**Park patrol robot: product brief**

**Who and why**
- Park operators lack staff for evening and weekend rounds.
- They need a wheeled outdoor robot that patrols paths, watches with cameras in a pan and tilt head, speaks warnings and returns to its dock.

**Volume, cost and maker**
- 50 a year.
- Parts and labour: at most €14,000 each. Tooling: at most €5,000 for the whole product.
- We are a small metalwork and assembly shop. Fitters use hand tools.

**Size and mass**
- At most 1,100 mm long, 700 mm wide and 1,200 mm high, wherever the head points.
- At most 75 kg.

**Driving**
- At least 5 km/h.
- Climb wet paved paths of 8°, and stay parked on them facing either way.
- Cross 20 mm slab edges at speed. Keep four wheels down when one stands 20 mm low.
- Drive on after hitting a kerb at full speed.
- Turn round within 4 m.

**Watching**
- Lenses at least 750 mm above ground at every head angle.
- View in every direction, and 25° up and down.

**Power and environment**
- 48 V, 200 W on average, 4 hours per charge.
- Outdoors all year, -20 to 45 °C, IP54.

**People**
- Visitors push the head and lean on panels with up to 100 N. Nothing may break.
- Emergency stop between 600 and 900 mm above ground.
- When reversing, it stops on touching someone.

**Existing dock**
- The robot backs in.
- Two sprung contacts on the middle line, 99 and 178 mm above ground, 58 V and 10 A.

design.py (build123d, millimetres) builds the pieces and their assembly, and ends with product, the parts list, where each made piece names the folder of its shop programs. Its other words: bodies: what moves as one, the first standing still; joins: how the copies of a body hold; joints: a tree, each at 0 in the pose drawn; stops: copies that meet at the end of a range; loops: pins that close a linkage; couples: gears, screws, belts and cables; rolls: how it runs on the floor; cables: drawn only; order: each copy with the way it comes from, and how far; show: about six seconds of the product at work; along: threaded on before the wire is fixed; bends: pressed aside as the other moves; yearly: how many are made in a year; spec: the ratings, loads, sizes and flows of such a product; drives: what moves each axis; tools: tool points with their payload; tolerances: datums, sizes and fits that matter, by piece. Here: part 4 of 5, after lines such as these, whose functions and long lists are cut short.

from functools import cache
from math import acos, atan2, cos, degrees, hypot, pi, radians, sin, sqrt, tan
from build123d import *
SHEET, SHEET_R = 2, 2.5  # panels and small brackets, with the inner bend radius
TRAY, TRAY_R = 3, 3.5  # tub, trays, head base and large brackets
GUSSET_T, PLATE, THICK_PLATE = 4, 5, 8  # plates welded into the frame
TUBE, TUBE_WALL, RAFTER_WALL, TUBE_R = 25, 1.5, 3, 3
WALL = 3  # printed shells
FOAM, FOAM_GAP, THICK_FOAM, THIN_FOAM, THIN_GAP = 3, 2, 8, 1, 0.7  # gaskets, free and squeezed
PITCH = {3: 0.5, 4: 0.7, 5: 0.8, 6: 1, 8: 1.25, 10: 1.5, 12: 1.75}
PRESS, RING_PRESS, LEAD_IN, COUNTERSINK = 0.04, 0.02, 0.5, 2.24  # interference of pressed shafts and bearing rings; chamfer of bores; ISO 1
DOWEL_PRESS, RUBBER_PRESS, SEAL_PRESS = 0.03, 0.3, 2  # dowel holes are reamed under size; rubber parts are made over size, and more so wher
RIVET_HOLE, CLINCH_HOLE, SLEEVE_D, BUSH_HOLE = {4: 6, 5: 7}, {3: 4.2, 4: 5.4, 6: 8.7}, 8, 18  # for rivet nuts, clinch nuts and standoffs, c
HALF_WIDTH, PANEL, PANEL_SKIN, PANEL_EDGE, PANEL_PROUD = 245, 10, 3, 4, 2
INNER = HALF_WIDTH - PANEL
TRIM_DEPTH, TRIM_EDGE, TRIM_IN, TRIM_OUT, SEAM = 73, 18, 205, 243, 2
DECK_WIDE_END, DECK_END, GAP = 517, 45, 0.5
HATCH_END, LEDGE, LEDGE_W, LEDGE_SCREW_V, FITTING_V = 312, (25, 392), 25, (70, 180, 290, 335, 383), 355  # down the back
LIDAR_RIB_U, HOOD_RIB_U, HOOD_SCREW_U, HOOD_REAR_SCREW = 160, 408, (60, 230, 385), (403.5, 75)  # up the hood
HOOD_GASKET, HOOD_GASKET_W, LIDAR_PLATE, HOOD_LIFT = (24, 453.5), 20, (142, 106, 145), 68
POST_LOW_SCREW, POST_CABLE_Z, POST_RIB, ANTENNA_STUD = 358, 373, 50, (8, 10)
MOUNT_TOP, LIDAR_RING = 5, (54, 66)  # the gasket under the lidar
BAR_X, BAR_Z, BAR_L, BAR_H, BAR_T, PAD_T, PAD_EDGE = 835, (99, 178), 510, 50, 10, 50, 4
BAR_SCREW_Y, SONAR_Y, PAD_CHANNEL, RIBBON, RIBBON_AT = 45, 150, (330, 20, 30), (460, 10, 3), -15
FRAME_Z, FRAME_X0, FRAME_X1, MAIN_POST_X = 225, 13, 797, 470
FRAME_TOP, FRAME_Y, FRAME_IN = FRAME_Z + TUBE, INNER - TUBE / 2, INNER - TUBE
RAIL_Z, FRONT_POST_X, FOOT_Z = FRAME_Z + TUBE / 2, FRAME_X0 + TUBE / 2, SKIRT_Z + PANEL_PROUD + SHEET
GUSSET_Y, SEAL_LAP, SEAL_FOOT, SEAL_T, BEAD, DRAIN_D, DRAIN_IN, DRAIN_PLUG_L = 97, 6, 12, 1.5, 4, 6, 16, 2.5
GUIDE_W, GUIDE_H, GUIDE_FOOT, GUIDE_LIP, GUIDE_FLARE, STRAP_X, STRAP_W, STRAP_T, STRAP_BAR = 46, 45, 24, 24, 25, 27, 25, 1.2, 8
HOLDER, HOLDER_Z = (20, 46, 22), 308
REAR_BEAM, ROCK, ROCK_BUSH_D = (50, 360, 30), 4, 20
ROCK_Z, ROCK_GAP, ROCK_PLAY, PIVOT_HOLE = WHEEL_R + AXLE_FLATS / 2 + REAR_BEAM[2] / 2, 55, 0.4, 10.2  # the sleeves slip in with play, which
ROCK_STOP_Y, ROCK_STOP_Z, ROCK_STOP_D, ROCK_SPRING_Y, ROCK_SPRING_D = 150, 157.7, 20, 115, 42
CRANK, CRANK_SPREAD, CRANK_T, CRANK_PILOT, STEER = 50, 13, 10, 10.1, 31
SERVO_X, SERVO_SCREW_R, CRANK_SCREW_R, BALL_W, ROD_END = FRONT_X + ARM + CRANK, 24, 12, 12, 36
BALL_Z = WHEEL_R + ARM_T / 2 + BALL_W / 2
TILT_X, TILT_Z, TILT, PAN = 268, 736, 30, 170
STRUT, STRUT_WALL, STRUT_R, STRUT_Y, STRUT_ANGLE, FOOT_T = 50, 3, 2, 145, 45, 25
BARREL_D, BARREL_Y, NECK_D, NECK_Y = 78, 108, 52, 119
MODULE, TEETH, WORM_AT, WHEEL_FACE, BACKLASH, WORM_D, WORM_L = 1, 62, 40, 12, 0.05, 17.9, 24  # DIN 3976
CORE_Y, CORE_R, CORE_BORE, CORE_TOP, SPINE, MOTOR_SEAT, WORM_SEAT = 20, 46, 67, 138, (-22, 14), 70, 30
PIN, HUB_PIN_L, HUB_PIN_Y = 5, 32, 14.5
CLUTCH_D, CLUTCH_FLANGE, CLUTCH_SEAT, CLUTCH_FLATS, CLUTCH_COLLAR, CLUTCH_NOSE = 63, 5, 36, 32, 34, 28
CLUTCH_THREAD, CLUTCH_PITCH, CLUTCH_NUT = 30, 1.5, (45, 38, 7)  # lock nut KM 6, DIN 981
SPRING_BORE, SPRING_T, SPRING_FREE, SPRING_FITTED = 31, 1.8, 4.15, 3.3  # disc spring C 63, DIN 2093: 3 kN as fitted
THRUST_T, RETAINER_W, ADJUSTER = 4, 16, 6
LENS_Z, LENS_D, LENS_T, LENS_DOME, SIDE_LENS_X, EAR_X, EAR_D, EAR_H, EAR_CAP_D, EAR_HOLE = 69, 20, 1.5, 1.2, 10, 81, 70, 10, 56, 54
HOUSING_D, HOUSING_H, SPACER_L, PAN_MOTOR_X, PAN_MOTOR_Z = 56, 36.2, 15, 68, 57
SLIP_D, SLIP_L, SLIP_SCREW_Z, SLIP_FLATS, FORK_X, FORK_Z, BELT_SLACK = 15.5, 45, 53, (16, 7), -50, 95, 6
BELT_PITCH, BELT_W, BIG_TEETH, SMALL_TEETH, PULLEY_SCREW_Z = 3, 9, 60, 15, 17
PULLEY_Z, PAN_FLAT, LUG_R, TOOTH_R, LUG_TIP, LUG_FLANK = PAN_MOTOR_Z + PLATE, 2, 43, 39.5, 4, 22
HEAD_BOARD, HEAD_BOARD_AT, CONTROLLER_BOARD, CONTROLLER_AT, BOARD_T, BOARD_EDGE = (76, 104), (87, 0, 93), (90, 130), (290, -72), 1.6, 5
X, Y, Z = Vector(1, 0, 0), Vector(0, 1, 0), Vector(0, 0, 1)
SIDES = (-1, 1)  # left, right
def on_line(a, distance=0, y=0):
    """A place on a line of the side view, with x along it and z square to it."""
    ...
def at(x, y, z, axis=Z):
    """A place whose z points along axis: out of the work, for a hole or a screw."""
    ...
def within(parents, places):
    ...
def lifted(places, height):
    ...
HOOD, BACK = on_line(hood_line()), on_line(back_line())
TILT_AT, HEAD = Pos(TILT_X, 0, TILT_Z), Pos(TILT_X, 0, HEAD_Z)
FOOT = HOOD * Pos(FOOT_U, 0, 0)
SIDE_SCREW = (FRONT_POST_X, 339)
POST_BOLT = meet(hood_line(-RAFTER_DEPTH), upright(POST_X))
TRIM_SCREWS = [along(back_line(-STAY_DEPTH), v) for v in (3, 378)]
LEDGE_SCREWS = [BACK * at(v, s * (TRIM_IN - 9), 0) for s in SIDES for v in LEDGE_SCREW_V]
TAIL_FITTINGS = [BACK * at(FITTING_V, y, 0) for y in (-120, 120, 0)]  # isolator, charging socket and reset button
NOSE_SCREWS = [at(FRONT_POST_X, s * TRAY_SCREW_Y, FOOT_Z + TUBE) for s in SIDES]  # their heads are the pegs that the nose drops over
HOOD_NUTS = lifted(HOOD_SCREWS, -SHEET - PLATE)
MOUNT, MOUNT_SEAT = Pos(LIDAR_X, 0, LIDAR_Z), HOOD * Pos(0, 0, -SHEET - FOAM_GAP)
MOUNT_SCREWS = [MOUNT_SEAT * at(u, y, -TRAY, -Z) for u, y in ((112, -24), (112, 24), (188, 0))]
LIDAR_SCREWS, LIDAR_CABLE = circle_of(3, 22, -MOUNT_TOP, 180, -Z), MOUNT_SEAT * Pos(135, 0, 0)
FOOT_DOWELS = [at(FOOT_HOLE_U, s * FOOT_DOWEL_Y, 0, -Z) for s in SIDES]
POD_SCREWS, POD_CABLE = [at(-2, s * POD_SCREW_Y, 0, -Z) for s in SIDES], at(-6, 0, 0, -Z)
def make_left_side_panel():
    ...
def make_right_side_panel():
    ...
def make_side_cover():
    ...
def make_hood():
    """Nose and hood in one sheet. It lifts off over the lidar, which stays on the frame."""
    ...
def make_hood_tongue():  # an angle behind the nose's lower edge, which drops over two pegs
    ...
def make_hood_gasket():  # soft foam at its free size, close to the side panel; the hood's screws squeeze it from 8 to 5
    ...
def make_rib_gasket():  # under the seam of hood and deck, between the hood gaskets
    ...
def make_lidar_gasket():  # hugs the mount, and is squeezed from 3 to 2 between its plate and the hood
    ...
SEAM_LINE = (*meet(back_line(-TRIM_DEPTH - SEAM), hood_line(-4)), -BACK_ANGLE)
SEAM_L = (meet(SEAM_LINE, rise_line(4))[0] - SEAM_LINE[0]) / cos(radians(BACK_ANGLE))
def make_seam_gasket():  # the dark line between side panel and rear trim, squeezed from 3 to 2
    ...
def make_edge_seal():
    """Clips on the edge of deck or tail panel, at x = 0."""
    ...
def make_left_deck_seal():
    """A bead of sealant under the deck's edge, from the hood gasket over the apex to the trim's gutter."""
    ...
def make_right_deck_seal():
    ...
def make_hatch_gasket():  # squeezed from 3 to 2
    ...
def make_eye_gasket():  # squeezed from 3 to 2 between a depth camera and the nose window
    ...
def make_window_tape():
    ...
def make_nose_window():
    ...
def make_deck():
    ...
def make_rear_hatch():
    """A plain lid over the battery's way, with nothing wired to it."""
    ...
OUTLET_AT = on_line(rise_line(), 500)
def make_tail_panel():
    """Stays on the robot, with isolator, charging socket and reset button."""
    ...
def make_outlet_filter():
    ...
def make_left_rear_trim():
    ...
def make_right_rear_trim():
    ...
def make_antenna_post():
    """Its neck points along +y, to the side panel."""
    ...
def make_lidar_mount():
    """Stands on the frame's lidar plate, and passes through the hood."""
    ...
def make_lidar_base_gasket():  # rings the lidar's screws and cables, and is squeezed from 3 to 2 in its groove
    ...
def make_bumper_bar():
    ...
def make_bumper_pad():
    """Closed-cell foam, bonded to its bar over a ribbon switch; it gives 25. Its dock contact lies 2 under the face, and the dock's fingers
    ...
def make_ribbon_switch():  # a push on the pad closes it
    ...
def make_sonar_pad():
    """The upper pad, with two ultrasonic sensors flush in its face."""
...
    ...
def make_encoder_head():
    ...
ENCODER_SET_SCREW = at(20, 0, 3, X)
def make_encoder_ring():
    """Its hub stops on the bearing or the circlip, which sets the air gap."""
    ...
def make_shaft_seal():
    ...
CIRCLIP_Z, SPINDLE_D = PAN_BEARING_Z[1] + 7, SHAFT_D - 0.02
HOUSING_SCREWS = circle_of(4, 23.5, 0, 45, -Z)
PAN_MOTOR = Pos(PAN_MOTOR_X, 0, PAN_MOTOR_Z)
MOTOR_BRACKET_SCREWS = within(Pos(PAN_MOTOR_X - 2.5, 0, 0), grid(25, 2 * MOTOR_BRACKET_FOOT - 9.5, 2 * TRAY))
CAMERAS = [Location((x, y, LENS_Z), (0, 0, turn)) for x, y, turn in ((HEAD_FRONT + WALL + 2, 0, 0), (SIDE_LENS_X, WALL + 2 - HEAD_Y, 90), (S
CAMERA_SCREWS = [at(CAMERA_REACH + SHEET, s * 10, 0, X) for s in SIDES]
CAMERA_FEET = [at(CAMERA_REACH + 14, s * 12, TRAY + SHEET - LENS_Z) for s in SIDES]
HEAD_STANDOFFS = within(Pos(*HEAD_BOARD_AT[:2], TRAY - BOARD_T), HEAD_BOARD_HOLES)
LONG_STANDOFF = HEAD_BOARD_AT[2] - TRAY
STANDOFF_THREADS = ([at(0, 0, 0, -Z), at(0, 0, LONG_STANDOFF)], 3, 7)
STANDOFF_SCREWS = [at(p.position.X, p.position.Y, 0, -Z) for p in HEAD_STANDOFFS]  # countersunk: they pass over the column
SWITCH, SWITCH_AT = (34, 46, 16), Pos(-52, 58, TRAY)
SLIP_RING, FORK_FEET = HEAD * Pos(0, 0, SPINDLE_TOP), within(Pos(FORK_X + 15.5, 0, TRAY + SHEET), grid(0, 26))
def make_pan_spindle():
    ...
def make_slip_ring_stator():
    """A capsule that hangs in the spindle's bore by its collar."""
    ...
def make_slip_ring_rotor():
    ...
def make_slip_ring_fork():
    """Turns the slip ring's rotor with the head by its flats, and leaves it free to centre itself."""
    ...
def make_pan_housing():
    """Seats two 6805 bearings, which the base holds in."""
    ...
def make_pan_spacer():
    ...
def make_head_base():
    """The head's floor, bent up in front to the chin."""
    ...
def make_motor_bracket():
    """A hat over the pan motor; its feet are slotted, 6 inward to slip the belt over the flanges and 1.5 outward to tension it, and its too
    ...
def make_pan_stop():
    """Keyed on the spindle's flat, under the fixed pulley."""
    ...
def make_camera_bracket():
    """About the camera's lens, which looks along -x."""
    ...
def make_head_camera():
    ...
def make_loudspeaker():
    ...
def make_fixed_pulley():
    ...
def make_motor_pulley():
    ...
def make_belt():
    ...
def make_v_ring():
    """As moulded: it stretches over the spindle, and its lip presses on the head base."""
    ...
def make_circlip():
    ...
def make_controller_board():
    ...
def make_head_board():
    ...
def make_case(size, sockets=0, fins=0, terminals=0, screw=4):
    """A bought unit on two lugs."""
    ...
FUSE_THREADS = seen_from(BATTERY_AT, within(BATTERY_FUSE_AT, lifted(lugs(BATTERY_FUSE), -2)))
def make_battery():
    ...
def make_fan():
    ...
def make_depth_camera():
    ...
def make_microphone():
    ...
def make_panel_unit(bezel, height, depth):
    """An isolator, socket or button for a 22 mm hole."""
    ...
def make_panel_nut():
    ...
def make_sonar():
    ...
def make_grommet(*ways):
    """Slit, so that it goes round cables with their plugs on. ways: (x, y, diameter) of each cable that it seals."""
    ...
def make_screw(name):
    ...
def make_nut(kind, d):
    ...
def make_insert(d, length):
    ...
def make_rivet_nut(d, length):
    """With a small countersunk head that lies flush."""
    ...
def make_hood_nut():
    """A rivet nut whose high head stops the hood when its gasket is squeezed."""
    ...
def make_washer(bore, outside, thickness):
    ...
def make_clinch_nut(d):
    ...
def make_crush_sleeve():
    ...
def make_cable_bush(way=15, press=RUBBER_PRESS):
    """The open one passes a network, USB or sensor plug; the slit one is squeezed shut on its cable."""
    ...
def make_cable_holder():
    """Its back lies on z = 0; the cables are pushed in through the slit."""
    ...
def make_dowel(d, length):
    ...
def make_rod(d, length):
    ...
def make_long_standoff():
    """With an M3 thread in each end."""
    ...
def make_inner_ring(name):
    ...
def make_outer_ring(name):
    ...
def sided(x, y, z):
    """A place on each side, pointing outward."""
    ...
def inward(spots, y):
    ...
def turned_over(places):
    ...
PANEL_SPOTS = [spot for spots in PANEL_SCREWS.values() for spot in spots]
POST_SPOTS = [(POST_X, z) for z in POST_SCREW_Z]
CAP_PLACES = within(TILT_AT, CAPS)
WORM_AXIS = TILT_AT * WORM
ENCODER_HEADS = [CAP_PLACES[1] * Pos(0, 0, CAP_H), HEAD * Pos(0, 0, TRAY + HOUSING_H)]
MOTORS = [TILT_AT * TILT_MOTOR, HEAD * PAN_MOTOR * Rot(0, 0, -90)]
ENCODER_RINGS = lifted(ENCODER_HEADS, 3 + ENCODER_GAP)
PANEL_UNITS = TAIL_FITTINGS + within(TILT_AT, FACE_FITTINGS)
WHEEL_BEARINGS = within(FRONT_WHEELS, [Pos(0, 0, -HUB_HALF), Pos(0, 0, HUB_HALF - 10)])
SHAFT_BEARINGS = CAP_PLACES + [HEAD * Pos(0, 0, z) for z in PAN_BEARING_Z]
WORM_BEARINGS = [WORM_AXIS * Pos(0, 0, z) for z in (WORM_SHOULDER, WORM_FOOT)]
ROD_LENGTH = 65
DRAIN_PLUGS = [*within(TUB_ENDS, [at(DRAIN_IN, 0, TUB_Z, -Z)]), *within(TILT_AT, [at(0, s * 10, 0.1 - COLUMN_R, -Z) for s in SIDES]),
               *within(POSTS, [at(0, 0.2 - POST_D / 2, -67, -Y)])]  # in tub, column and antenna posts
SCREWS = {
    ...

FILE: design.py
    "Spindle screw, thread lock": ("ISO4762 M4x12", within(TILT_AT * SPINDLE, SPINDLE_HOLES)),
    "Slip ring screw, thread lock": ("ISO4026 M3x4", [HEAD * at(SLIP_D / 2 + 4, 0, SLIP_SCREW_Z, X)]),
    "Shell screw": ("ISO7380 M3x10", within(TILT_AT, SHELL_REAR_SCREWS + SHELL_TAB_SCREWS)),
    "Face screw": ("ISO7380 M3x8", within(TILT_AT, lifted(FACE_HOLES, FACE_OUT))),
    "Housing screw, thread lock": ("ISO10642 M3x10", within(HEAD, HOUSING_SCREWS)),
    "Standoff screw, thread lock": ("ISO10642 M3x8", within(HEAD, STANDOFF_SCREWS)),
    "Pan motor screw, thread lock": ("ISO7380 M3x8", within(HEAD * PAN_MOTOR, lifted(MOTOR_HOLES, TRAY))),

    "Pulley screw, thread lock": ("ISO4026 M4x10", [HEAD * at(PAN_FLAT - SPINDLE_D / 2 - 10, 0, PULLEY_Z + PULLEY_SCREW_Z, -X)]),
    "Pulley set screw, thread lock": ("ISO4026 M3x5", [HEAD * at(PAN_MOTOR_X + 7.5, 0, PULLEY_Z + PULLEY_SCREW_Z, X)]),
    "Base screw, thread lock": ("ISO7380 M3x5", within(HEAD, within(CAMERAS, CAMERA_FEET) + within(SWITCH_AT, lugs(SWITCH)) + FORK_FEET)),
    "Belt tension screw, thread lock": ("ISO7380 M3x6", within(HEAD, MOTOR_BRACKET_SCREWS)),
    "Camera screw, thread lock": ("ISO7380 M3x6", within(within(HEAD, CAMERAS), CAMERA_SCREWS)),
    "Head screw": ("ISO7380 M3x8", within(HEAD, HEAD_SCREWS))}
# name: (thread, length, places)
INSERTS = {
    "Panel insert": (4, 6, inward(PANEL_SPOTS, INNER)),
    "Post insert": (4, 6, inward(POST_SPOTS, HALF_WIDTH)),
    "Antenna insert": (*ANTENNA_STUD, POSTS),
    "Trim insert": (4, 6, lifted(LEDGE_SCREWS, -SHEET)),
    "Mount insert": (4, 6, lifted(MOUNT_SCREWS, -TRAY)),
    "Pod insert": (4, 6, within(FOOT, lifted(POD_SCREWS, -FOOT_T))),
    "Face insert": (3, 4, within(TILT_AT, FACE_HOLES)),
    "Head insert": (3, 4, within(HEAD, lifted(HEAD_SCREWS, -TRAY)))}
RIVET_NUTS = {
    "Rivet nut": (5, 11, lifted(TRAY_SCREWS, -TRAY) + NOSE_SCREWS + lifted(TUB_SCREWS, -TRAY) + [at(x, s * INNER, z, s * Y) for s in SIDES for x, z in TRIM_SCREWS] + SCREWS["Rail screw"][1]),
    "Side rivet nut": (4, 10, sided(SIDE_SCREW[0], INNER, SIDE_SCREW[1]))}
CASE_NUTS = turned_over(lifted(CASE_SCREWS, -2 - TRAY) + lifted(FAN_SCREWS, -FAN[2] - TRAY))
BAR_NUTS = turned_over(lifted(BAR_SCREWS, -BAR_T - TRAY))
SLEEVES = lifted(inward(PANEL_SPOTS, FRAME_IN), -TUBE) + lifted(inward([POST_BOLT], FRAME_IN), -TUBE)
BUSHES = [FOOT * POD_CABLE * Pos(0, 0, SHEET + PLATE), *turned_over(lifted(BARS, -TRAY))]
PIN_NUTS = lifted(KINGPINS, KINGPIN_HIGH + KINGPIN_WASHER[2]) + lifted(FRONT_WHEELS, HUB_HALF)
STEER_NUTS = within(SERVO, turned_over(lifted(STEER_STOPS, -PLATE)))
ROCK_NUTS = turned_over(lifted([ROCK_AT, *ROCK_STOPS], -ROCK_GAP - 2 * PLATE))
ROD_NUTS = within(ROD_ENDS, [at(ROD_END, 0, 0, X)])
CLUTCH_NUT_AT = CLUTCH * at(0, 0, NUT_Z, -Z)


def put(piece, places):
    return [place * piece for place in places]


def screws(name):
    return put(make_screw(SCREWS[name][0]), SCREWS[name][1])


def rivet_nuts(name):
    return put(make_rivet_nut(*RIVET_NUTS[name][:2]), RIVET_NUTS[name][2])


def inserts(name):
    return put(make_insert(*INSERTS[name][:2]), INSERTS[name][2])


if __name__ == "__main__":
    assembly = Compound(children=[
        *put(make_rail(), RAIL.places),  # Rail
        *put(make_cross_tube(), CROSS_TUBES),  # Cross tube
        *put(make_front_post(), FRONT_POST.places),  # Front post
        *put(make_main_post(), MAIN_POST.places),  # Main post
        *put(make_tail_post(), TAIL_POST.places),  # Tail post
        *put(make_rafter(), RAFTER.places),  # Rafter
        *put(make_stay(), STAY.places),  # Stay
        HOOD_RIB * make_hood_rib(),  # Hood rib-1
        MOUNT_SEAT * make_lidar_plate(),  # Lidar plate-1
        FOOT * Pos(0, 0, -SHEET) * make_neck_plate(),  # Neck plate-1
        Pos(FRONT_CHEEK_X, 0, 0) * make_front_cheek(),  # Front cheek-1
        *put(make_front_gusset(), GUSSETS),  # Front gusset
        *put(make_rear_gusset(), GUSSETS),  # Rear gusset
        *put(make_rear_cheek(), [Pos(x, 0, 0) for x in CHEEK_X]),  # Rear cheek
        *put(make_tube_plug(), [Location((FRAME_X1, s * FRAME_Y, RAIL_Z), (0, 90, 0)) for s in SIDES]),  # Tube plug
        make_tub(),  # Tub-1
        *put(make_tub_seal(), TUB_ENDS),  # Tub seal
        *put(make_rod(DRAIN_D + PRESS, DRAIN_PLUG_L), DRAIN_PLUGS),  # Drain plug
        *put(make_battery_guide(), GUIDES),  # Battery guide
        make_front_tray(),  # Front tray-1
        make_left_tray_seal(),  # Left tray seal-1
        make_right_tray_seal(),  # Right tray seal-1
        make_rear_tray(),  # Rear tray-1
        make_bumper_bracket(),  # Bumper bracket-1
        *put(make_bumper_bar(), BARS),  # Bumper bar
        BARS[0] * Pos(0, 0, BAR_T) * make_bumper_pad(),  # Bumper pad-1
        BARS[1] * Pos(0, 0, BAR_T) * make_sonar_pad(),  # Sonar pad-1
        *put(make_ribbon_switch(), lifted(BARS, BAR_T)),  # Ribbon switch
        *put(make_dock_contact(), CONTACTS),  # Dock contact
        *put(make_ring_terminal(), TAGS),  # Ring terminal
        REAR_AXLE * make_rear_beam(),  # Rear beam-1
        *put(make_rock_bush(), within(REAR_AXLE, ROCK_BUSHES)),  # Pivot bush
        ROCK_AT * Pos(0, 0, SLEEVE_FOOT) * make_pivot_sleeve(),  # Pivot sleeve-1
        *put(make_rubber_bush(ROCK_STOP_D), lifted(ROCK_STOPS[:2], SLEEVE_FOOT)),  # Axle buffer
        *put(make_rubber_bush(ROCK_SPRING_D), lifted(ROCK_STOPS[2:], SLEEVE_FOOT)),  # Axle spring
        *put(make_motor_clamp(), CLAMPS),  # Motor clamp
        *put(make_hub_motor_stator(), REAR_WHEELS),  # Hub motor stator
        *put(make_hub_motor_rotor(), REAR_WHEELS),  # Hub motor rotor
        *put(make_rear_tyre(), REAR_WHEELS),  # Rear tyre
        FRONT_AXLE * make_front_beam(),  # Front beam-1
        *put(make_rock_bush(), KINGPIN_BUSHES),  # Kingpin bush
        *put(make_washer(*KINGPIN_WASHER), lifted(KINGPINS, KINGPIN_HIGH)),  # Kingpin washer
        *put(make_knuckle(), KNUCKLES),  # Knuckle
        *put(make_kingpin(), KINGPINS),  # Kingpin
        *put(make_stub_axle(), FRONT_WHEELS),  # Stub axle
        *put(make_outer_ring("6201"), WHEEL_BEARINGS),  # Wheel bearing outer ring
        *put(make_inner_ring("6201"), WHEEL_BEARINGS),  # Wheel bearing inner ring
        *put(make_wheel_spacer(), lifted(FRONT_WHEELS, -WHEEL_SPACER / 2)),  # Wheel spacer
        *put(make_front_rim(), FRONT_WHEELS),  # Front rim
        *put(make_front_tyre(), FRONT_WHEELS),  # Front tyre
        SERVO * make_servo_plate(),  # Servo plate-1
        SERVO * make_steering_servo(),  # Steering servo-1
        SERVO * make_servo_output(),  # Steering servo output-1
        CRANK_AT * make_steering_crank(),  # Steering crank-1
        *put(make_rod_end(), ROD_ENDS),  # Rod end
        *put(make_rod_end_ball(), ROD_ENDS),  # Rod end ball
        *put(make_rod(8, ROD_LENGTH), sided(ROD_X, CRANK_SPREAD + (ROD_L + ROD_LENGTH) / 2, BALL_Z)),  # Tie rod
        BATTERY_AT * make_battery(),  # Battery-1
        BATTERY_FUSE_AT * make_case(BATTERY_FUSE, terminals=2),  # Battery fuse-1
        BATTERY_AT * Pos(STRAP_X, 0, 0) * make_battery_strap(),  # Battery strap-1
        CHARGER_AT * make_case(SIDE_UNIT, terminals=6),  # Charge module-1
        CHOPPER_AT * make_case(SIDE_UNIT, fins=5, terminals=2),  # Brake chopper-1
        CONVERTERS[0] * make_case(CONVERTER, fins=7, terminals=2),  # Converter 24 V-1
        CONVERTERS[1] * make_case(CONVERTER, fins=7, terminals=2),  # Converter 12 V-1
        COMPUTER_AT * make_case(COMPUTER, 9, 11),  # Computer-1
        ROUTER_AT * make_case(ROUTER, 4, 7),  # Router-1
        IMU_AT * Rot(0, 0, 180) * make_case(IMU, 1),  # Inertial unit-1
        *put(make_case(DRIVER, 4, 9), DRIVERS),  # Wheel driver
        CONTACTOR_AT * make_case(CONTACTOR, terminals=6),  # Contactor-1
        PRECHARGE_AT * make_case(PRECHARGE, terminals=4),  # Precharge relay-1
        SMALL_FUSES_AT * make_case(SMALL_FUSES, terminals=4),  # Precharge fuse-1
        SAFETY_AT * make_case(SAFETY, terminals=8),  # Safety relay-1
        BLOCK_AT * make_case(BLOCK, terminals=4),  # Fuse block 12 V-1
        *put(make_case(BLOCK, terminals=4), NECK_SOCKETS),  # Neck socket block
        FUSES_AT * make_case(FUSES, terminals=6),  # Fuse block-1
        FAN_AT * make_fan(),  # Fan-1
        FAN_AT * Pos(0, 0, -TRAY) * make_inlet_filter(),  # Inlet filter-1
        *put(make_depth_camera(), EYES),  # Depth camera
        *put(make_sonar(), SONARS),  # Ultrasonic sensor
        GROMMETS[0] * make_grommet((0, 0, 5)),  # Servo grommet-1
        *put(make_grommet((0, 0, 7)), GROMMETS[1:3]),  # Motor grommet
        GROMMETS[3] * make_grommet(*((x, s * TAIL_WAY, d) for x, d in TAIL_WAYS for s in SIDES)),  # Tail grommet-1
        LIDAR_CABLE * make_grommet(*LIDAR_WAYS),  # Lidar grommet-1
        *put(make_washer(3, CLINCH_HOLE[3], STANDOFF_L), within(CONTROLLER, lifted(CONTROLLER_HOLES, -BOARD_T - STANDOFF_L))),  # Standoff
        CONTROLLER * make_controller_board(),  # Controller board-1
        PANELS[0] * make_left_side_panel(),  # Left side panel-1
        PANELS[1] * make_right_side_panel(),  # Right side panel-1
        *put(make_side_cover(), COVERS),  # Side cover
        *put(make_antenna_post(), POSTS),  # Antenna post
        *put(make_antenna(), POSTS),  # Antenna
        make_left_rear_trim(),  # Left rear trim-1
        make_right_rear_trim(),  # Right rear trim-1
        make_deck(),  # Deck-1
        make_hood(),  # Hood-1
        make_hood_tongue(),  # Hood tongue-1
        *put(make_hood_gasket(), [HOOD * Location((0, s * (INNER - HOOD_GASKET_W / 2), -SHEET - PLATE / 2), (90 - 90 * s, 0, 0)) for s in SIDES]),  # Hood gasket
        HOOD * Pos(HOOD_RIB_U, 0, -SHEET - PLATE / 2) * make_rib_gasket(),  # Rib gasket-1
        MOUNT_SEAT * make_lidar_gasket(),  # Lidar gasket-1
        *put(make_seam_gasket(), [on_line(SEAM_LINE, SEAM_L / 2, s * (INNER + 3.5)) for s in SIDES]),  # Seam gasket
        *put(make_edge_seal(), [BACK * Pos(DECK_END, 0, 0), BACK * Location((HATCH_END + 2 * GAP, 0, 0), (0, 0, 180))]),  # Edge seal
        make_left_deck_seal(),  # Left deck seal-1
        make_right_deck_seal(),  # Right deck seal-1
        *put(make_hatch_gasket(), [BACK * Pos(sum(LEDGE) / 2, s * (TRIM_IN - LEDGE_W + 4), -SHEET - FOAM_GAP) for s in SIDES]),  # Hatch gasket
        *put(make_eye_gasket(), EYES),  # Eye gasket
        WINDOW * make_window_tape(),  # Window tape-1
        WINDOW * make_nose_window(),  # Nose window-1
        MOUNT * make_lidar_mount(),  # Lidar mount-1
        MOUNT * Pos(0, 0, -FOAM_GAP) * make_lidar_base_gasket(),  # Lidar base gasket-1
        MOUNT * make_lidar(),  # Lidar-1
        make_rear_hatch(),  # Rear hatch-1
        make_tail_panel(),  # Tail panel-1
        OUTLET_AT * Pos(0, 0, SHEET) * make_outlet_filter(),  # Outlet filter-1
        TAIL_FITTINGS[0] * make_panel_unit(40, 20, 40),  # Isolator switch-1
        TAIL_FITTINGS[1] * make_panel_unit(32, 12, 30),  # Charging socket-1
        TAIL_FITTINGS[2] * make_panel_unit(28, 10, 24),  # Reset button-1
        *put(make_panel_nut(), lifted(PANEL_UNITS, -SHEET - 4)),  # Panel nut
        FOOT * make_neck_foot(),  # Neck foot-1
        *put(make_strut(), STRUTS),  # Strut
        *put(make_strut_gasket(), STRUTS),  # Strut gasket
        STRUT_HEADS[0] * make_left_strut_head(),  # Left strut head-1
        STRUT_HEADS[1] * make_right_strut_head(),  # Right strut head-1
        FOOT * Pos(0, 0, FOOT_T) * make_pod_gasket(),  # Pod gasket-1
        FOOT * Pos(POD_CABLE.position.X, 0, FOOT_T) * make_cable_bush(3, SEAL_PRESS),  # Pod grommet-1
        make_microphone_pod(),  # Microphone pod-1
        POD_FACE * Pos(0, 0, -WALL) * make_microphone(),  # Microphone array-1
        SHAFT * make_tilt_shaft(),  # Tilt shaft-1
        CLUTCH * make_clutch_hub(),  # Clutch hub-1
        WORM_WHEEL * make_worm_wheel(),  # Worm wheel-1
        CLUTCH * Pos(0, 0, PLATE_Z) * make_clutch_plate(),  # Clutch plate-1
        CLUTCH * at(0, 0, PLATE_Z, -Z) * make_disc_spring(),  # Disc spring-1
        CLUTCH_NUT_AT * make_clutch_nut(),  # Clutch nut, thread lock-1
        TILT_AT * make_tilt_core(),  # Tilt core-1
        *put(make_bearing_cap(), CAP_PLACES),  # Bearing cap
        *put(make_outer_ring("6805"), SHAFT_BEARINGS),  # Head bearing outer ring
        *put(make_inner_ring("6805"), SHAFT_BEARINGS),  # Head bearing inner ring
        WORM_AXIS * make_worm(),  # Worm-1
        *put(make_outer_ring("708"), WORM_BEARINGS),  # Worm bearing outer ring
        *put(make_inner_ring("708"), WORM_BEARINGS),  # Worm bearing inner ring
        WORM_AXIS * Pos(0, 0, THRUST_Z) * make_thrust_disc(),  # Thrust disc-1
        WORM_AXIS * Pos(0, 0, -WORM_SEAT) * make_worm_retainer(),  # Worm retainer-1
        WORM_AXIS * Pos(0, 0, COUPLING_Z) * make_coupling(),  # Coupling-1
        MOTORS[0] * make_stepper(False),  # Tilt motor-1
        MOTORS[0] * make_stepper_rotor(),  # Tilt motor rotor-1
        MOTORS[1] * make_stepper(True),  # Pan motor-1
        MOTORS[1] * make_stepper_rotor(),  # Pan motor rotor-1
        *put(make_encoder_head(), ENCODER_HEADS),  # Encoder head
        *put(make_encoder_ring(), ENCODER_RINGS),  # Encoder ring
        TILT_AT * make_left_column_shell(),  # Left column shell-1
        TILT_AT * make_right_column_shell(),  # Right column shell-1
        *put(make_shaft_seal(), sided(TILT_X, NECK_Y, TILT_Z)),  # Shaft seal
        TILT_AT * make_face_gasket(),  # Face gasket-1
        TILT_AT * make_face_plate(),  # Face plate-1
        PANEL_UNITS[3] * make_stop_button(),  # Emergency stop button-1
        PANEL_UNITS[3] * make_stop_button_cap(),  # Stop button cap-1
        PANEL_UNITS[3] * make_stop_button_guard(),  # Stop button guard-1
        PANEL_UNITS[4] * make_column_camera(),  # Column camera-1
        TILT_AT * SPINDLE * make_pan_spindle(),  # Pan spindle-1
        SLIP_RING * make_slip_ring_stator(),  # Slip ring stator-1
        SLIP_RING * make_slip_ring_rotor(),  # Slip ring rotor-1
        HEAD * make_slip_ring_fork(),  # Slip ring fork-1
        HEAD * make_v_ring(),  # V-ring seal-1
        HEAD * make_head_base(),  # Head base-1
        HEAD * Pos(0, 0, TRAY) * make_pan_housing(),  # Pan housing-1
        HEAD * Pos(0, 0, TRAY + 7) * make_pan_spacer(),  # Pan spacer-1
        HEAD * Pos(0, 0, CIRCLIP_Z) * make_circlip(),  # Circlip-1
        HEAD * Pos(0, 0, PULLEY_Z) * make_fixed_pulley(),  # Fixed pulley-1
        HEAD * Pos(PAN_MOTOR_X, 0, PULLEY_Z) * make_motor_pulley(),  # Motor pulley-1

        HEAD * Pos(0, 0, PULLEY_Z) * make_belt(),  # Pan belt-1
        HEAD * make_motor_bracket(),  # Motor bracket-1
        HEAD * Pos(0, 0, PAN_MOTOR_Z) * make_pan_stop(),  # Pan stop-1
        *put(make_camera_bracket(), within(HEAD, CAMERAS)),  # Camera bracket
        *put(make_head_camera(), within(HEAD, CAMERAS)),  # Head camera
        HEAD * SWITCH_AT * make_case(SWITCH, terminals=6, screw=3),  # Network hub-1
        *put(make_long_standoff(), within(HEAD, HEAD_STANDOFFS)),  # Long standoff
        HEAD * Pos(*HEAD_BOARD_AT) * make_head_board(),  # Head board-1
        HEAD * make_head_shell(),  # Head shell-1
        *put(make_lens_window(), within(HEAD, LENSES)),  # Lens window
        *put(make_ear(), within(HEAD, EAR_PLACES)),  # Ear
        *put(make_ear_cap(), within(HEAD, lifted(EAR_PLACES, EAR_H))),  # Ear cap
        *put(make_loudspeaker(), within(HEAD, lifted(EAR_PLACES, -WALL))),  # Loudspeaker
        *put(make_nut("ISO7040", 10), PIN_NUTS + ROCK_NUTS[:1] + STEER_NUTS),  # Lock nut
        *put(make_nut("ISO7040", 8), ROCK_NUTS[1:]),  # Stop nut
        *put(make_nut("ISO4035", 8), ROD_NUTS),  # Rod nut
        *put(make_dowel(6, 20), within(FOOT, lifted(FOOT_DOWELS, -13))),  # Foot dowel
        *put(make_dowel(PIN, CRANK_DOWEL_L), within(CRANK_AT, lifted(CRANK_DOWELS, -CRANK_DOWEL_L))),  # Crank dowel
        SHAFT * at(-HUB_PIN_L / 2, HUB_PIN_Y, 0, X) * make_dowel(PIN, HUB_PIN_L),  # Hub pin-1
        WORM_AXIS * at(0, 0, -WORM_SEAT - PLATE, -Z) * make_nut("ISO4035", ADJUSTER),  # Preload nut-1
        *rivet_nuts("Rivet nut"),  # Rivet nut
        *rivet_nuts("Side rivet nut"),  # Side rivet nut
        *put(make_clinch_nut(4), CASE_NUTS),  # Case nut
        *put(make_clinch_nut(6), BAR_NUTS),  # Bar nut
        *put(make_hood_nut(), HOOD_NUTS),  # Hood nut
        *put(make_cable_holder(), [Plane((MAIN_POST_X, s * FRAME_IN, HOLDER_Z), x_dir=X, z_dir=s * Y).location for s in SIDES]),  # Cable holder
        *put(make_crush_sleeve(), SLEEVES),  # Crush sleeve
        *put(make_cable_bush(), BUSHES),  # Cable bush
        *screws("Pivot bolt"),  # Pivot bolt
        *screws("Stop bolt"),  # Stop bolt
        *screws("Clamp screw, thread lock"),  # Clamp screw, thread lock
        *screws("Beam bolt, thread lock"),  # Beam bolt, thread lock
        *screws("Servo screw, thread lock"),  # Servo screw, thread lock
        *screws("Servo plate screw, thread lock"),  # Servo plate screw, thread lock
        *screws("Steering stop screw"),  # Steering stop screw
        *screws("Crank screw, thread lock"),  # Crank screw, thread lock
        *screws("Ball bolt, thread lock"),  # Ball bolt, thread lock
        *screws("Tub screw, thread lock"),  # Tub screw, thread lock
        *screws("Battery fuse screw, thread lock"),  # Battery fuse screw, thread lock
        *screws("Tray screw, thread lock"),  # Tray screw, thread lock
        *screws("Case screw, thread lock"),  # Case screw, thread lock
        *screws("Fan screw"),  # Fan screw
        *screws("Eye screw, thread lock"),  # Eye screw, thread lock
        *screws("Board screw, thread lock"),  # Board screw, thread lock
        *screws("Bracket screw, thread lock"),  # Bracket screw, thread lock
        *screws("Bar screw, thread lock"),  # Bar screw, thread lock
        *screws("Terminal screw, thread lock"),  # Terminal screw, thread lock
        *screws("Trim screw"),  # Trim screw
        *screws("Rail screw"),  # Rail screw
        *screws("Panel screw"),  # Panel screw
        *screws("Side screw"),  # Side screw
        *screws("Post screw"),  # Post screw
        *screws("Post bolt"),  # Post bolt
        *screws("Lidar screw"),  # Lidar screw
        *screws("Mount screw"),  # Mount screw
        *screws("Nose screw, thread lock"),  # Nose screw, thread lock
        *screws("Hood screw"),  # Hood screw
        *screws("Tail screw"),  # Tail screw
        *screws("Hatch screw"),  # Hatch screw
        *screws("Foot bolt, thread lock"),  # Foot bolt, thread lock
        *screws("Pod screw"),  # Pod screw
        *screws("Strut screw, thread lock"),  # Strut screw, thread lock
        *screws("Shaft set screw, thread lock"),  # Shaft set screw, thread lock
        *screws("Cap screw, thread lock"),  # Cap screw, thread lock
        *screws("Retainer screw, thread lock"),  # Retainer screw, thread lock
        *screws("Preload screw"),  # Preload screw
        *screws("Tilt motor screw"),  # Tilt motor screw
        *screws("Encoder screw, thread lock"),  # Encoder screw, thread lock
        *screws("Encoder set screw, thread lock"),  # Encoder set screw, thread lock
        *screws("Spindle screw, thread lock"),  # Spindle screw, thread lock
        *screws("Slip ring screw, thread lock"),  # Slip ring screw, thread lock
        *screws("Shell screw"),  # Shell screw
        *screws("Face screw"),  # Face screw
        *screws("Housing screw, thread lock"),  # Housing screw, thread lock
        *screws("Standoff screw, thread lock"),  # Standoff screw, thread lock
        *screws("Pan motor screw, thread lock"),  # Pan motor screw, thread lock
        *screws("Pulley screw, thread lock"),  # Pulley screw, thread lock
        *screws("Pulley set screw, thread lock"),  # Pulley set screw, thread lock
        *screws("Base screw, thread lock"),  # Base screw, thread lock
        *screws("Belt tension screw, thread lock"),  # Belt tension screw, thread lock
        *screws("Camera screw, thread lock"),  # Camera screw, thread lock
        *screws("Head screw"),  # Head screw
        *inserts("Panel insert"),  # Panel insert
        *inserts("Post insert"),  # Post insert
        *inserts("Antenna insert"),  # Antenna insert
        *inserts("Trim insert"),  # Trim insert
        *inserts("Mount insert"),  # Mount insert
        *inserts("Pod insert"),  # Pod insert
        *inserts("Face insert"),  # Face insert
        *inserts("Head insert"),  # Head insert
    ])


# ---------------------------------------------------------------- Product
WHITE, BLACK, CHASSIS, HOOD_GREY = "#eceef1 paint", "#2c2c2f paint", "#1d1d1f paint", "#39393c paint"
S235, TEMPERED, SHEET_AL, BAR_AL = "mild steel S235", "alloy steel 42CrMo4", "aluminium 5052-H32", "aluminium 6061-T6"


def made(material, finish, *names, **more):
    return {n: {"folder": n.lower().replace(" ", "_"), "material": material, "finish": finish, **more} for n in names}


def bought(what, finish, material, grams, **more):
    return {"bought": what, "finish": finish, "material": material, "grams": grams, **more}


def threads(places, d, depth, male=False, pitch=None):
    return [{"male": male, "d": d, "pitch": pitch or PITCH[d], "from": tuple(p.position), "to": tuple((p * Pos(0, 0, -depth)).position)} for p in places]


FASTENERS = SCREWS | INSERTS | RIVET_NUTS


def copies(name, *numbers):
    """Copies by number; all of a screw or insert if none is given."""
    return [f"{name}-{k}" for k in numbers or range(1, len(FASTENERS[name][-1]) + 1)]


def each(number, *names):
    return [f"{name}-{number}" for name in names]


def rings(name, *numbers):
    return copies(name + " outer ring", *numbers) + copies(name + " inner ring", *numbers)


def step(names, way, travel, **more):
    return {"put": [names] if isinstance(names, str) else names, "from": tuple(way), "travel": travel, **more}


def group(name, first, *steps):
    return {"group": name, "steps": [{"put": [first] if isinstance(first, str) else first}, *steps]}


def drive_in(name, *numbers):
    """The steps that set screws or inserts, one for each direction."""
    places = FASTENERS[name][-1]
    length = int(SCREWS[name][0].split("x")[1]) if name in SCREWS else FASTENERS[name][1]
    ways = {}
    for copy in copies(name, *numbers):
        ways.setdefault(tuple(round(v, 6) for v in Plane(places[int(copy.rpartition("-")[2]) - 1]).z_dir), []).append(copy)
    return [step(names, way, length + 2) for way, names in ways.items()]


def span(first, count):
    return range(first, first + count)


HUB_MOTOR = "8 inch hub servo motor 48 V 350 W, 9 N m, with encoder, spring brake 12 N m with release lever, and solid tyre"
STEERING_SERVO = "steering servo 24 V 60 W, 9 N m, with 40:1 planetary gear, safety clutch 30 N m, absolute encoder and CAN, output flange with two dowel holes"
STEPPER = "NEMA 17 closed-loop stepper motor 24 V 0.4 N m, with encoder and CAN driver"
ENCODER, FRONT_WHEEL, ROD_END_NAME = "magnetic absolute ring encoder 3.3 V, SSI, hub of bore 25", "wheel 200 x 44 with solid rubber tyre", "rod end SI8T/K M8"
STOP_BUTTON = "emergency stop button 22 mm, 2 NC, 24 V 5 A, with guard"
SLIP_RING_NAME = "capsule slip ring, 24 ways of 2 A, two of its sets for 100 Mbit Ethernet"
PANEL_THREAD = threads([Pos()], 22, 14, True, 1)
DARK, STEEL, SILVER = "#202022 plastic", "steel", "#c4c8cc paint"
SCREW_FINISH = {"Trim screw": "black stainless steel", "Side screw": "black stainless steel", "Hood screw": HOOD_GREY}

pieces = {
    **made(S235, CHASSIS, "Rail", "Cross tube", "Front post", "Main post", "Tail post", "Rafter", "Stay", "Hood rib", "Lidar plate", "Neck plate", "Front cheek", "Rear cheek", "Bumper bracket", "Servo plate",
           "Front gusset", "Rear gusset"),
    **made(SHEET_AL, CHASSIS, "Tub", "Front tray", "Rear tray", "Bumper bar", "Battery guide", "Steering crank"),
    **made(BAR_AL, CHASSIS, "Rear beam", "Front beam", "Motor clamp"),
    **made("steel C45", "zinc steel", "Knuckle"),
    **made(S235, "zinc steel", "Pan stop", "Worm retainer"),
    **made("steel C45", "blackened steel", "Clutch hub"),
    **made(S235, "blackened steel", "Clutch plate"),
    **made(TEMPERED, "zinc steel", "Kingpin", "Stub axle"),
    **made("stainless steel 303", "stainless steel", "Pivot sleeve", "Wheel spacer", "Pan spindle", "Thrust disc"),
    **made("ABS", WHITE, "Left side panel", "Right side panel", "Side cover"),
    **made("foam", "#f1f0e8 foam", "Bumper pad", "Sonar pad"),
    **made("brass C260", "brass", "Dock contact"),
    **made(SHEET_AL, WHITE, "Deck", "Rear hatch", "Tail panel", "Face plate"),
    **made(SHEET_AL, "#c9cbcc paint", "Head base"),
    **made(SHEET_AL, HOOD_GREY, "Hood", "Hood tongue"),
    **made("foam", "black foam", "Hood gasket", "Rib gasket", "Lidar gasket", "Seam gasket", "Hatch gasket", "Eye gasket", "Window tape", "Lidar base gasket", "Pod gasket"),
    **made("foam", "white foam", "Strut gasket", "Face gasket"),
    **made("acrylic", "#3c3c3e plastic", "Nose window"),
    **made("PA12", WHITE, "Left rear trim", "Right rear trim", "Antenna post", "Microphone pod", "Left column shell", "Right column shell", "Head shell", "Ear cap"),
    **made("PA12", BLACK, "Lidar mount", "Ear"),
    **made(BAR_AL, WHITE, "Neck foot", "Strut", "Left strut head", "Right strut head"),
    **made(BAR_AL, "aluminium", "Tilt core", "Bearing cap", "Pan housing", "Pan spacer"),
    **made(SHEET_AL, "aluminium", "Motor bracket", "Camera bracket", "Slip ring fork"),
    **made("stainless steel 304", "stainless steel", "Tilt shaft"),
    **made("FR4", "green", "Controller board", "Head board"),
    "Worm": bought(f"worm shaft DIN 3976, module {MODULE}, one start, case-hardened and ground, for {WORM_AT} mm centres", STEEL, "case-hardening steel 16MnCr5", 65),
    "Worm wheel": bought(f"throated bronze worm wheel, module {MODULE}, {TEETH} teeth, 25 N m, for {WORM_AT} mm centres, bore {CLUTCH_SEAT} H7", "bronze", "phosphor bronze", 210),
    "Disc spring": bought(f"disc spring DIN 2093 C {CLUTCH_D}, {CLUTCH_D} x {SPRING_BORE} x {SPRING_T}, {SPRING_FREE} high when free", "blackened steel", "spring steel", 33),
    "Clutch nut, thread lock": bought(f"slotted lock nut DIN 981 KM 6, M{CLUTCH_THREAD} x {CLUTCH_PITCH}", STEEL, "steel", 43,
                                      threads=threads([Pos(0, 0, CLUTCH_NUT[2])], CLUTCH_THREAD, CLUTCH_NUT[2], False, CLUTCH_PITCH)),
    "Hub motor stator": bought(HUB_MOTOR, STEEL, "steel", 1700),
    "Hub motor rotor": bought(HUB_MOTOR, SILVER, "aluminium", 1300),
    "Rear tyre": bought(HUB_MOTOR, "black rubber", "rubber", 750),
    "Front rim": bought(FRONT_WHEEL, DARK, "PA6-GF30", 190),
    "Front tyre": bought(FRONT_WHEEL, "#47474a rubber", "rubber", 620),
    "Steering servo": bought(STEERING_SERVO, DARK, "aluminium", 430, threads=threads(lifted(SERVO_SCREWS, -PLATE), 4, 9)),
    "Steering servo output": bought(STEERING_SERVO, STEEL, "steel", 70, threads=threads(within(Pos(0, 0, SERVO_OUT), CRANK_SCREWS), 4, 10)),
    "Axle buffer": bought(f"rubber bush 8 x {ROCK_STOP_D} with steel sleeve, 70 Shore A", "black rubber", "rubber", 40),
    "Axle spring": bought(f"cellular rubber spring 8 x {ROCK_SPRING_D} with steel sleeve", "black rubber", "rubber", 60),
    **{name: bought("flanged plain bush 16 x 20 x 16, self-lubricating", "bronze", "sintered bronze", 16) for name in ("Pivot bush", "Kingpin bush")},
    "Rod end": bought(ROD_END_NAME, "zinc steel", "steel", 36, threads=threads([at(ROD_END, 0, 0, X)], 8, 17)),
    "Rod end ball": bought(ROD_END_NAME, STEEL, "steel", 10),
    "Tie rod": {"bought": f"ROD M8x{ROD_LENGTH}"},  # right-handed throughout: toe is set by half turns of a rod end, 0.6 degrees each
    "Tube plug": bought(f"ribbed plug for square tube {TUBE} x {TUBE_WALL}", DARK, "HDPE", 3),
    **{f"{name} grommet": bought(f"slit sealing grommet for a {GROMMET_HOLE} mm hole, {ways}", "black rubber", "rubber EPDM", 3)
       for name, ways in (("Servo", "one way of 5 mm"), ("Motor", "one way of 7 mm"), ("Tail", "six ways of 3 and 4 mm"), ("Lidar", "two ways of 3 and 4 mm"))},
    "Pod grommet": bought(f"slit sealing grommet for a {BUSH_HOLE} mm hole, one way of 3 mm", "black rubber", "rubber EPDM", 3),
    "Edge seal": bought("clip-on edge seal with lip, for 2 mm sheet", "black rubber", "rubber EPDM", 22),
    **{f"{hand} deck seal": bought("bead of silicone sealant", "white rubber", "silicone", 15) for hand in ("Left", "Right")},
    **{f"{hand} tray seal": bought("self-adhesive lip seal 20 x 4.5, cut to length", "black rubber", "rubber EPDM", 13) for hand in ("Left", "Right")},
    "Tub seal": bought("bead of polyurethane seam sealer", "black rubber", "rubber", 15),
    "Drain plug": bought(f"sintered filter plug {DRAIN_D} x {DRAIN_PLUG_L}", "bronze", "sintered bronze", 0.4),
    **{name: bought("filter mat, 5 mm", "black foam", "foam", 3) for name in ("Inlet filter", "Outlet filter")},
    **{f"Worm bearing {r} ring": bought("angular contact ball bearing 708 A, 8 x 22 x 7", STEEL, "steel", g) for r, g in (("inner", 3), ("outer", 9))},
    **{f"Wheel bearing {r} ring": bought("BEARING 6201-2RS", STEEL, "steel", g) for r, g in (("inner", 11), ("outer", 26))},  # sealed on both sides, as the rim is open to the spray
    **{f"Head bearing {r} ring": {"bought": "BEARING 6805"} for r in ("inner", "outer")},
    "Battery": bought("LiFePO4 battery 48 V 20 Ah with BMS protection, thermistor, gauge on CAN, heater and charge port", "#24508f paint", "steel", 9000, threads=threads(FUSE_THREADS, 4, 8)),
    "Battery fuse": bought("keyed battery socket with fuse 58 V 40 A", DARK, "PBT-GF30", 45),
    "Battery strap": bought(f"webbing strap {STRAP_W} mm with ratchet buckle", "black fabric", "fabric", 70),
    "Charge module": bought("charge input module 58 V 10 A, two fused inputs with blocking diodes, sensed on CAN", DARK, "aluminium", 130),
    "Brake chopper": bought("brake chopper 60 V with resistor 10 ohm 150 W", "aluminium", "aluminium", 190),
    "Converter 24 V": bought("DC-DC converter 48 V to 24 V 10 A", "aluminium", "aluminium", 330),
    "Converter 12 V": bought("DC-DC converter 48 V to 12 V 10 A", "aluminium", "aluminium", 330),
    "Computer": bought("fanless navigation computer 12 V 25 W", "#55585c paint", "aluminium", 950),
    "Router": bought("5G router with RTK receiver 12 V 6 W", "#55585c paint", "aluminium", 300),
    "Inertial unit": bought("inertial measurement unit, USB 5 V 0.5 W", "#b8322a paint", "aluminium", 50),
    "Wheel driver": bought("hub servo motor driver 48 V 15 A, 30 A peak, with CAN, brake output and safe torque off", DARK, "aluminium", 350),
    "Contactor": bought("two-pole DC contactor 48 V 50 A with mirror contact, coil 24 V 3 W", DARK, "PBT-GF30", 190),
    "Precharge relay": bought("precharge relay 48 V 5 A with resistor 47 ohm 25 W, coil 24 V 1 W", DARK, "PBT-GF30", 70),
    "Precharge fuse": bought("fuse holder 58 V, two ways of 0.4 A slow", DARK, "PBT-GF30", 20),
    "Safety relay": bought("two-channel safety relay 24 V 2 W with cross-fault and feedback monitoring, and two inputs for 8k2 contact edges", "#d9b41e plastic", "PA6", 180),
    "Fuse block 12 V": bought("fuse block 12 V, three two-pole ways of 5 A", DARK, "PBT-GF30", 45),
    "Neck socket block": bought("coupling block for two keyed M8 plugs, 24 V 4 A", DARK, "PBT-GF30", 45),
    "Fuse block": bought("fuse block 58 V, 6 two-pole ways, main fuse 30 A", DARK, "PBT-GF30", 110),
    "Fan": bought("fan 80 x 25, 24 V 4 W", DARK, "PBT-GF30", 95),
    "Isolator switch": bought("two-pole battery isolator switch 48 V 50 A", "#b8322a plastic", "PA6-GF30", 70, threads=PANEL_THREAD),
    "Charging socket": bought("capped charging socket 58 V 10 A", DARK, "PA6-GF30", 35, threads=PANEL_THREAD),
    "Reset button": bought("sealed push button 22 mm, 1 NO, 24 V 2 A", "#2b5fa8 plastic", "PA6-GF30", 20, threads=PANEL_THREAD),
    "Ribbon switch": bought("sealed self-adhesive ribbon switch {} x {} x {}, 24 V 1 A, closing at 5 N, with end resistor 8k2".format(*RIBBON), "black rubber", "TPE", 21),
    "Ring terminal": bought("crimped ring terminal M4, angled, for 2.5 mm2", "tin", "copper", 1),
    "Panel nut": bought("panel nut M22 x 1", DARK, "PA6-GF30", 2, threads=threads([Pos(0, 0, 4)], 22, 4, False, 1)),
    "Depth camera": bought("depth camera, USB 5 V 2 W", "#101012 plastic", "aluminium", 60),
    "Ultrasonic sensor": bought("ultrasonic sensor 5 V 0.1 W in a rubber sleeve", "black rubber", "rubber", 15),
    "Lidar": bought("lidar scanner 360 degrees, 12 V 5 W", "#1a1a1c plastic", "PC", 190, threads=threads(lifted(LIDAR_SCREWS, -MOUNT_TOP), 3, 7)),
    "Antenna": bought("helical GNSS and 5G antenna with hollow M8 stud", DARK, "ASA", 35, threads=threads([Pos()], *ANTENNA_STUD, True)),
    "Microphone array": bought("microphone array, USB 5 V 0.5 W", "#101012 plastic", "ABS", 8),
    "Tilt motor": bought(STEPPER + ", through holes", DARK, "steel", 270),
    "Tilt motor rotor": bought(STEPPER + ", through holes", STEEL, "steel", 90),
    "Pan motor": bought(STEPPER, DARK, "steel", 270, threads=threads(MOTOR_HOLES, 3, 6)),
    "Pan motor rotor": bought(STEPPER, STEEL, "steel", 90),
    "Coupling": bought("flexible clamp coupling 5 x 8, 18 x 20", "aluminium", "aluminium", 12),
    "Encoder head": bought(ENCODER, "#1f6b3a plastic", "FR4", 9),
    "Encoder ring": bought(ENCODER, STEEL, "steel", 45, threads=threads([ENCODER_SET_SCREW], 3, 7.5)),
    "Slip ring stator": bought(SLIP_RING_NAME, DARK, "PBT-GF30", 20),
    "Slip ring rotor": bought(SLIP_RING_NAME, DARK, "PBT-GF30", 5),
    "Shaft seal": bought("shaft seal 25 x 37 x 7", "black rubber", "rubber NBR", 5),
    "V-ring seal": bought("V-ring V-28A", "black rubber", "rubber NBR", 2),
    "Circlip": bought("circlip DIN 471 25 x 1.2", "blackened steel", "spring steel", 2, flexible=True),
    "Fixed pulley": bought(f"toothed pulley HTD 3M, {BIG_TEETH} teeth, bore 25", "aluminium", "aluminium", 85, threads=threads([at(-20, 0, PULLEY_SCREW_Z, -X)], 4, 7.5)),
    "Motor pulley": bought(f"toothed pulley HTD 3M, {SMALL_TEETH} teeth, bore 5", "aluminium", "aluminium", 9, threads=threads([at(8, 0, PULLEY_SCREW_Z, X)], 3, 5.5)),
    "Pan belt": bought("toothed belt HTD 255-3M-9, 3 mm pitch", "black rubber", "rubber", 6),
    "Emergency stop button": bought(STOP_BUTTON, "#77777c plastic", "PA6", 35, threads=PANEL_THREAD),
    "Stop button cap": bought(STOP_BUTTON, "#b0303c plastic", "PC", 6),
    "Stop button guard": bought(STOP_BUTTON, "clear", "PC", 6),
    "Column camera": bought("panel network camera M22, passive PoE 12 V 2 W", "#1a1a1c plastic", "aluminium", 55, threads=PANEL_THREAD),
    "Lens window": bought("domed cover glass 20 x 1.5, smoked", "#26282c plastic", "glass", 1),
    "Head camera": bought("network camera module, field 90 degrees wide and 58 high, passive PoE 12 V 2 W", DARK, "aluminium", 55, threads=threads(lifted(CAMERA_SCREWS, -SHEET), 3, 7)),
    "Network hub": bought("Ethernet hub 12 V 1 W, 5 ports, four with passive PoE", "#55585c paint", "aluminium", 30),
    "Loudspeaker": bought("weatherproof loudspeaker 50 mm, 8 ohm 2 W", DARK, "steel", 45),
    "Standoff": {"bought": f"STANDOFF M3x{STANDOFF_L}"},
    "Long standoff": bought(f"hexagon standoff M3 x {LONG_STANDOFF}, female at both ends", "brass", "brass", 18, threads=threads(*STANDOFF_THREADS)),
    **{name: bought(f"flush rivet nut M{d} x {length}", "zinc steel", "steel", {4: 1, 5: 1.5}[d], threads=threads([Pos(0, 0, -length / 2)], d, length / 2)) for name, (d, length, _) in RIVET_NUTS.items()},
    "Hood nut": bought(f"spacer rivet nut M4 with a head of {PLATE} mm", "zinc steel", "steel", 3, threads=threads([Pos(0, 0, -4)], 4, 6)),
    "Case nut": {"bought": "CLINCH M4"}, "Bar nut": {"bought": "CLINCH M6"}, "Kingpin washer": {"bought": "ISO7089 M10"},
    "Cable holder": bought("self-adhesive cable holder", DARK, "PA6", 4),
    "Crush sleeve": bought(f"spacer sleeve 5.3 x {SLEEVE_D} x {TUBE}", STEEL, "steel", 5.5),
    "Cable bush": bought(f"flanged cable bush for a {BUSH_HOLE} mm hole", "black rubber", "rubber EPDM", 1),
    "Lock nut": {"bought": "ISO7040 M10"}, "Stop nut": {"bought": "ISO7040 M8"}, "Rod nut": {"bought": "ISO4035 M8"}, "Preload nut": {"bought": f"ISO4035 M{ADJUSTER}"},
    "Foot dowel": {"bought": "ISO2338 6x20"}, "Crank dowel": {"bought": f"ISO2338 {PIN}x{CRANK_DOWEL_L}"}, "Hub pin": {"bought": f"ISO2338 {PIN}x{HUB_PIN_L}"},
    **{name: {"bought": size, "finish": SCREW_FINISH.get(name, "stainless steel")} for name, (size, _) in SCREWS.items()},
    **{name: {"bought": f"INSERT M{d}x{length}"} for name, (d, length, _) in INSERTS.items()}}

BALL_BOLT, CLAMP_SCREW, CASE_SCREW = "Ball bolt, thread lock", "Clamp screw, thread lock", "Case screw, thread lock"
HANDS = ((1, "left", -1), (2, "right", 1))
bodies = {
    "frame": ["Rail-1"],
    "rear axle": ["Rear beam-1", *copies(CLAMP_SCREW), *(c for k in (1, 2) for c in each(k, "Pivot bush", "Motor clamp", "Hub motor stator"))],
    "steering crank": [*each(1, "Steering crank", "Steering servo output"), *copies("Crank screw, thread lock"), *copies("Crank dowel", 1, 2), *copies(BALL_BOLT, 1, 2), *copies("Rod end ball", 1, 3)],
    "column": [*each(1, "Tilt core", "Worm retainer", "Tilt motor", "Encoder head", "Left column shell", "Right column shell", "Face plate", "Emergency stop button", "Stop button cap",
                     "Stop button guard", "Column camera", "Pan spindle", "V-ring seal", "Circlip", "Pan stop", "Fixed pulley", "Pulley screw, thread lock"),
               *each(1, "Face gasket", "Slip ring stator", "Slip ring screw, thread lock"), *each(2, "Encoder ring", "Encoder set screw, thread lock"),
               *(c for k in (1, 2) for c in each(k, "Bearing cap", "Head bearing outer ring", "Worm bearing outer ring", "Shaft seal")), *copies("Head bearing inner ring", 3, 4),
               *each(1, "Thrust disc", "Preload screw", "Preload nut"), *copies("Panel nut", 4, 5), *copies("Drain plug", 3, 4), *copies("Encoder screw, thread lock", 1, 2, 3),
               *(c for n in ("Cap screw, thread lock", "Retainer screw, thread lock", "Tilt motor screw", "Spindle screw, thread lock", "Shell screw", "Face screw", "Face insert") for c in copies(n))],
    "tilt worm": [*each(1, "Worm", "Coupling", "Tilt motor rotor"), *copies("Worm bearing inner ring", 1, 2)],
    "head": [*each(1, "Head base", "Pan housing", "Pan spacer", "Pan belt", "Motor bracket", "Network hub", "Head board", "Head shell", "Pan motor", "Slip ring rotor", "Slip ring fork"), "Encoder head-2",
             *copies("Head bearing outer ring", 3, 4), *(c for k in (1, 2, 3) for c in each(k, "Camera bracket", "Head camera", "Lens window")), *copies("Long standoff", *span(1, 4)),
             *(c for k in (1, 2) for c in each(k, "Ear", "Ear cap", "Loudspeaker")), *copies("Encoder screw, thread lock", 4, 5, 6), *copies("Board screw, thread lock", *span(5, 4)),
             *(c for n in ("Housing screw, thread lock", "Standoff screw, thread lock", "Pan motor screw, thread lock", "Base screw, thread lock", "Belt tension screw, thread lock", "Camera screw, thread lock", "Head screw", "Head insert") for c in copies(n))],
    "pan pinion": ["Pan motor rotor-1", "Motor pulley-1", "Pulley set screw, thread lock-1"]}
joints = [
    {"name": "rocking axle", "type": "hinge", "on": "frame", "moves": "rear axle", "at": REAR_AXLE.position, "axis": X, "range": [-ROCK, ROCK],
     "holds_by": "load"},  # it swings over uneven ground, against its rubber springs
    {"name": "steering", "type": "hinge", "on": "frame", "moves": "steering crank", "at": CRANK_AT.position, "axis": -Z, "range": [-STEER, STEER]},
    {"name": "tilt", "type": "hinge", "on": "frame", "moves": "column", "at": TILT_AT.position, "axis": Y, "range": [-TILT, TILT]},
    {"name": "tilt worm", "type": "hinge", "on": "column", "moves": "tilt worm", "at": WORM_AXIS.position, "axis": Z},
    {"name": "pan", "type": "hinge", "on": "column", "moves": "head", "at": HEAD.position, "axis": Z, "range": [-PAN, PAN]},
    {"name": "pan pinion", "type": "hinge", "on": "head", "moves": "pan pinion", "at": (HEAD * PAN_MOTOR).position, "axis": Z}]
loops = []
for k, hand, s in HANDS:
    pair = (2 * k - 1, 2 * k)
    bodies[f"{hand} rear wheel"] = each(k, "Hub motor rotor", "Rear tyre")
    bodies[f"{hand} knuckle"] = [*each(k, "Knuckle", "Kingpin", "Stub axle", "Kingpin washer", "Wheel spacer"), *copies("Lock nut", k, k + 2), f"Rod end ball-{2 * k}", f"{BALL_BOLT}-{k + 2}",
                                 *copies("Wheel bearing inner ring", *pair)]
    bodies[f"{hand} front wheel"] = [*each(k, "Front rim", "Front tyre"), *copies("Wheel bearing outer ring", *pair)]
    bodies[f"{hand} tie rod"] = [f"Tie rod-{k}", *copies("Rod end", *pair), *copies("Rod nut", *pair)]
    joints += [
        {"name": f"{hand} rear wheel", "type": "hinge", "on": "rear axle", "moves": f"{hand} rear wheel", "at": REAR_WHEELS[k - 1].position, "axis": -Y},
        {"name": f"{hand} kingpin", "type": "hinge", "on": "frame", "moves": f"{hand} knuckle", "at": KINGPINS[k - 1].position, "axis": Z},
        {"name": f"{hand} front wheel", "type": "hinge", "on": f"{hand} knuckle", "moves": f"{hand} front wheel", "at": FRONT_WHEELS[k - 1].position, "axis": -Y},
        {"name": f"{hand} tie rod", "type": "hinge", "on": "steering crank", "moves": f"{hand} tie rod", "at": ROD_ENDS[2 * k - 2].position, "axis": Z}]  # ball ends that stay in one plane
    loops.append({"between": [f"{hand} tie rod", f"{hand} knuckle"], "at": ROD_ENDS[2 * k - 1].position, "axis": Z})


def joined(kind, host, *guests):
    return [[guest, host, kind] for guest in guests]


FRONT_CASES, REAR_CASES, TUB_CASES = span(1, len(FRONT_CASE_SCREWS)), span(1 + len(FRONT_CASE_SCREWS), len(REAR_CASE_SCREWS)), span(1 + len(CASE_SCREWS) - len(TUB_CASE_SCREWS), len(TUB_CASE_SCREWS))
FAN_NUTS, PADS = span(1 + len(CASE_SCREWS), len(FAN_SCREWS)), ("Bumper pad-1", "Sonar pad-1")
joins = [
    *joined("weld", "Cross tube-1", "Lidar plate-1"), *joined("weld", "Cross tube-2", "Front cheek-1"), *joined("weld", "Cross tube-4", "Rear cheek-1"), *joined("weld", "Cross tube-5", "Rear cheek-2"),  # MIG fillets
    *joined("weld", "Neck plate-1", *copies("Cross tube", 7, 8)),  # MIG, along both sides of each tube
    *(join for k in span(1, 5) for join in joined("crimp", f"Cross tube-{k + 1}", *copies("Rivet nut", 2 * k - 1, 2 * k))), *joined("crimp", "Hood rib-1", *copies("Hood nut", 7, 8)),
    *joined("press", "Front tray-1", *copies("Case nut", *FRONT_CASES, *FAN_NUTS), *copies("Standoff", *span(1, 4))), *joined("press", "Rear tray-1", *copies("Case nut", *REAR_CASES)),
    *joined("press", "Tub-1", *copies("Case nut", *TUB_CASES), *copies("Drain plug", 1, 2)), *joined("press", "Bumper bracket-1", *copies("Bar nut", *span(1, 4))),
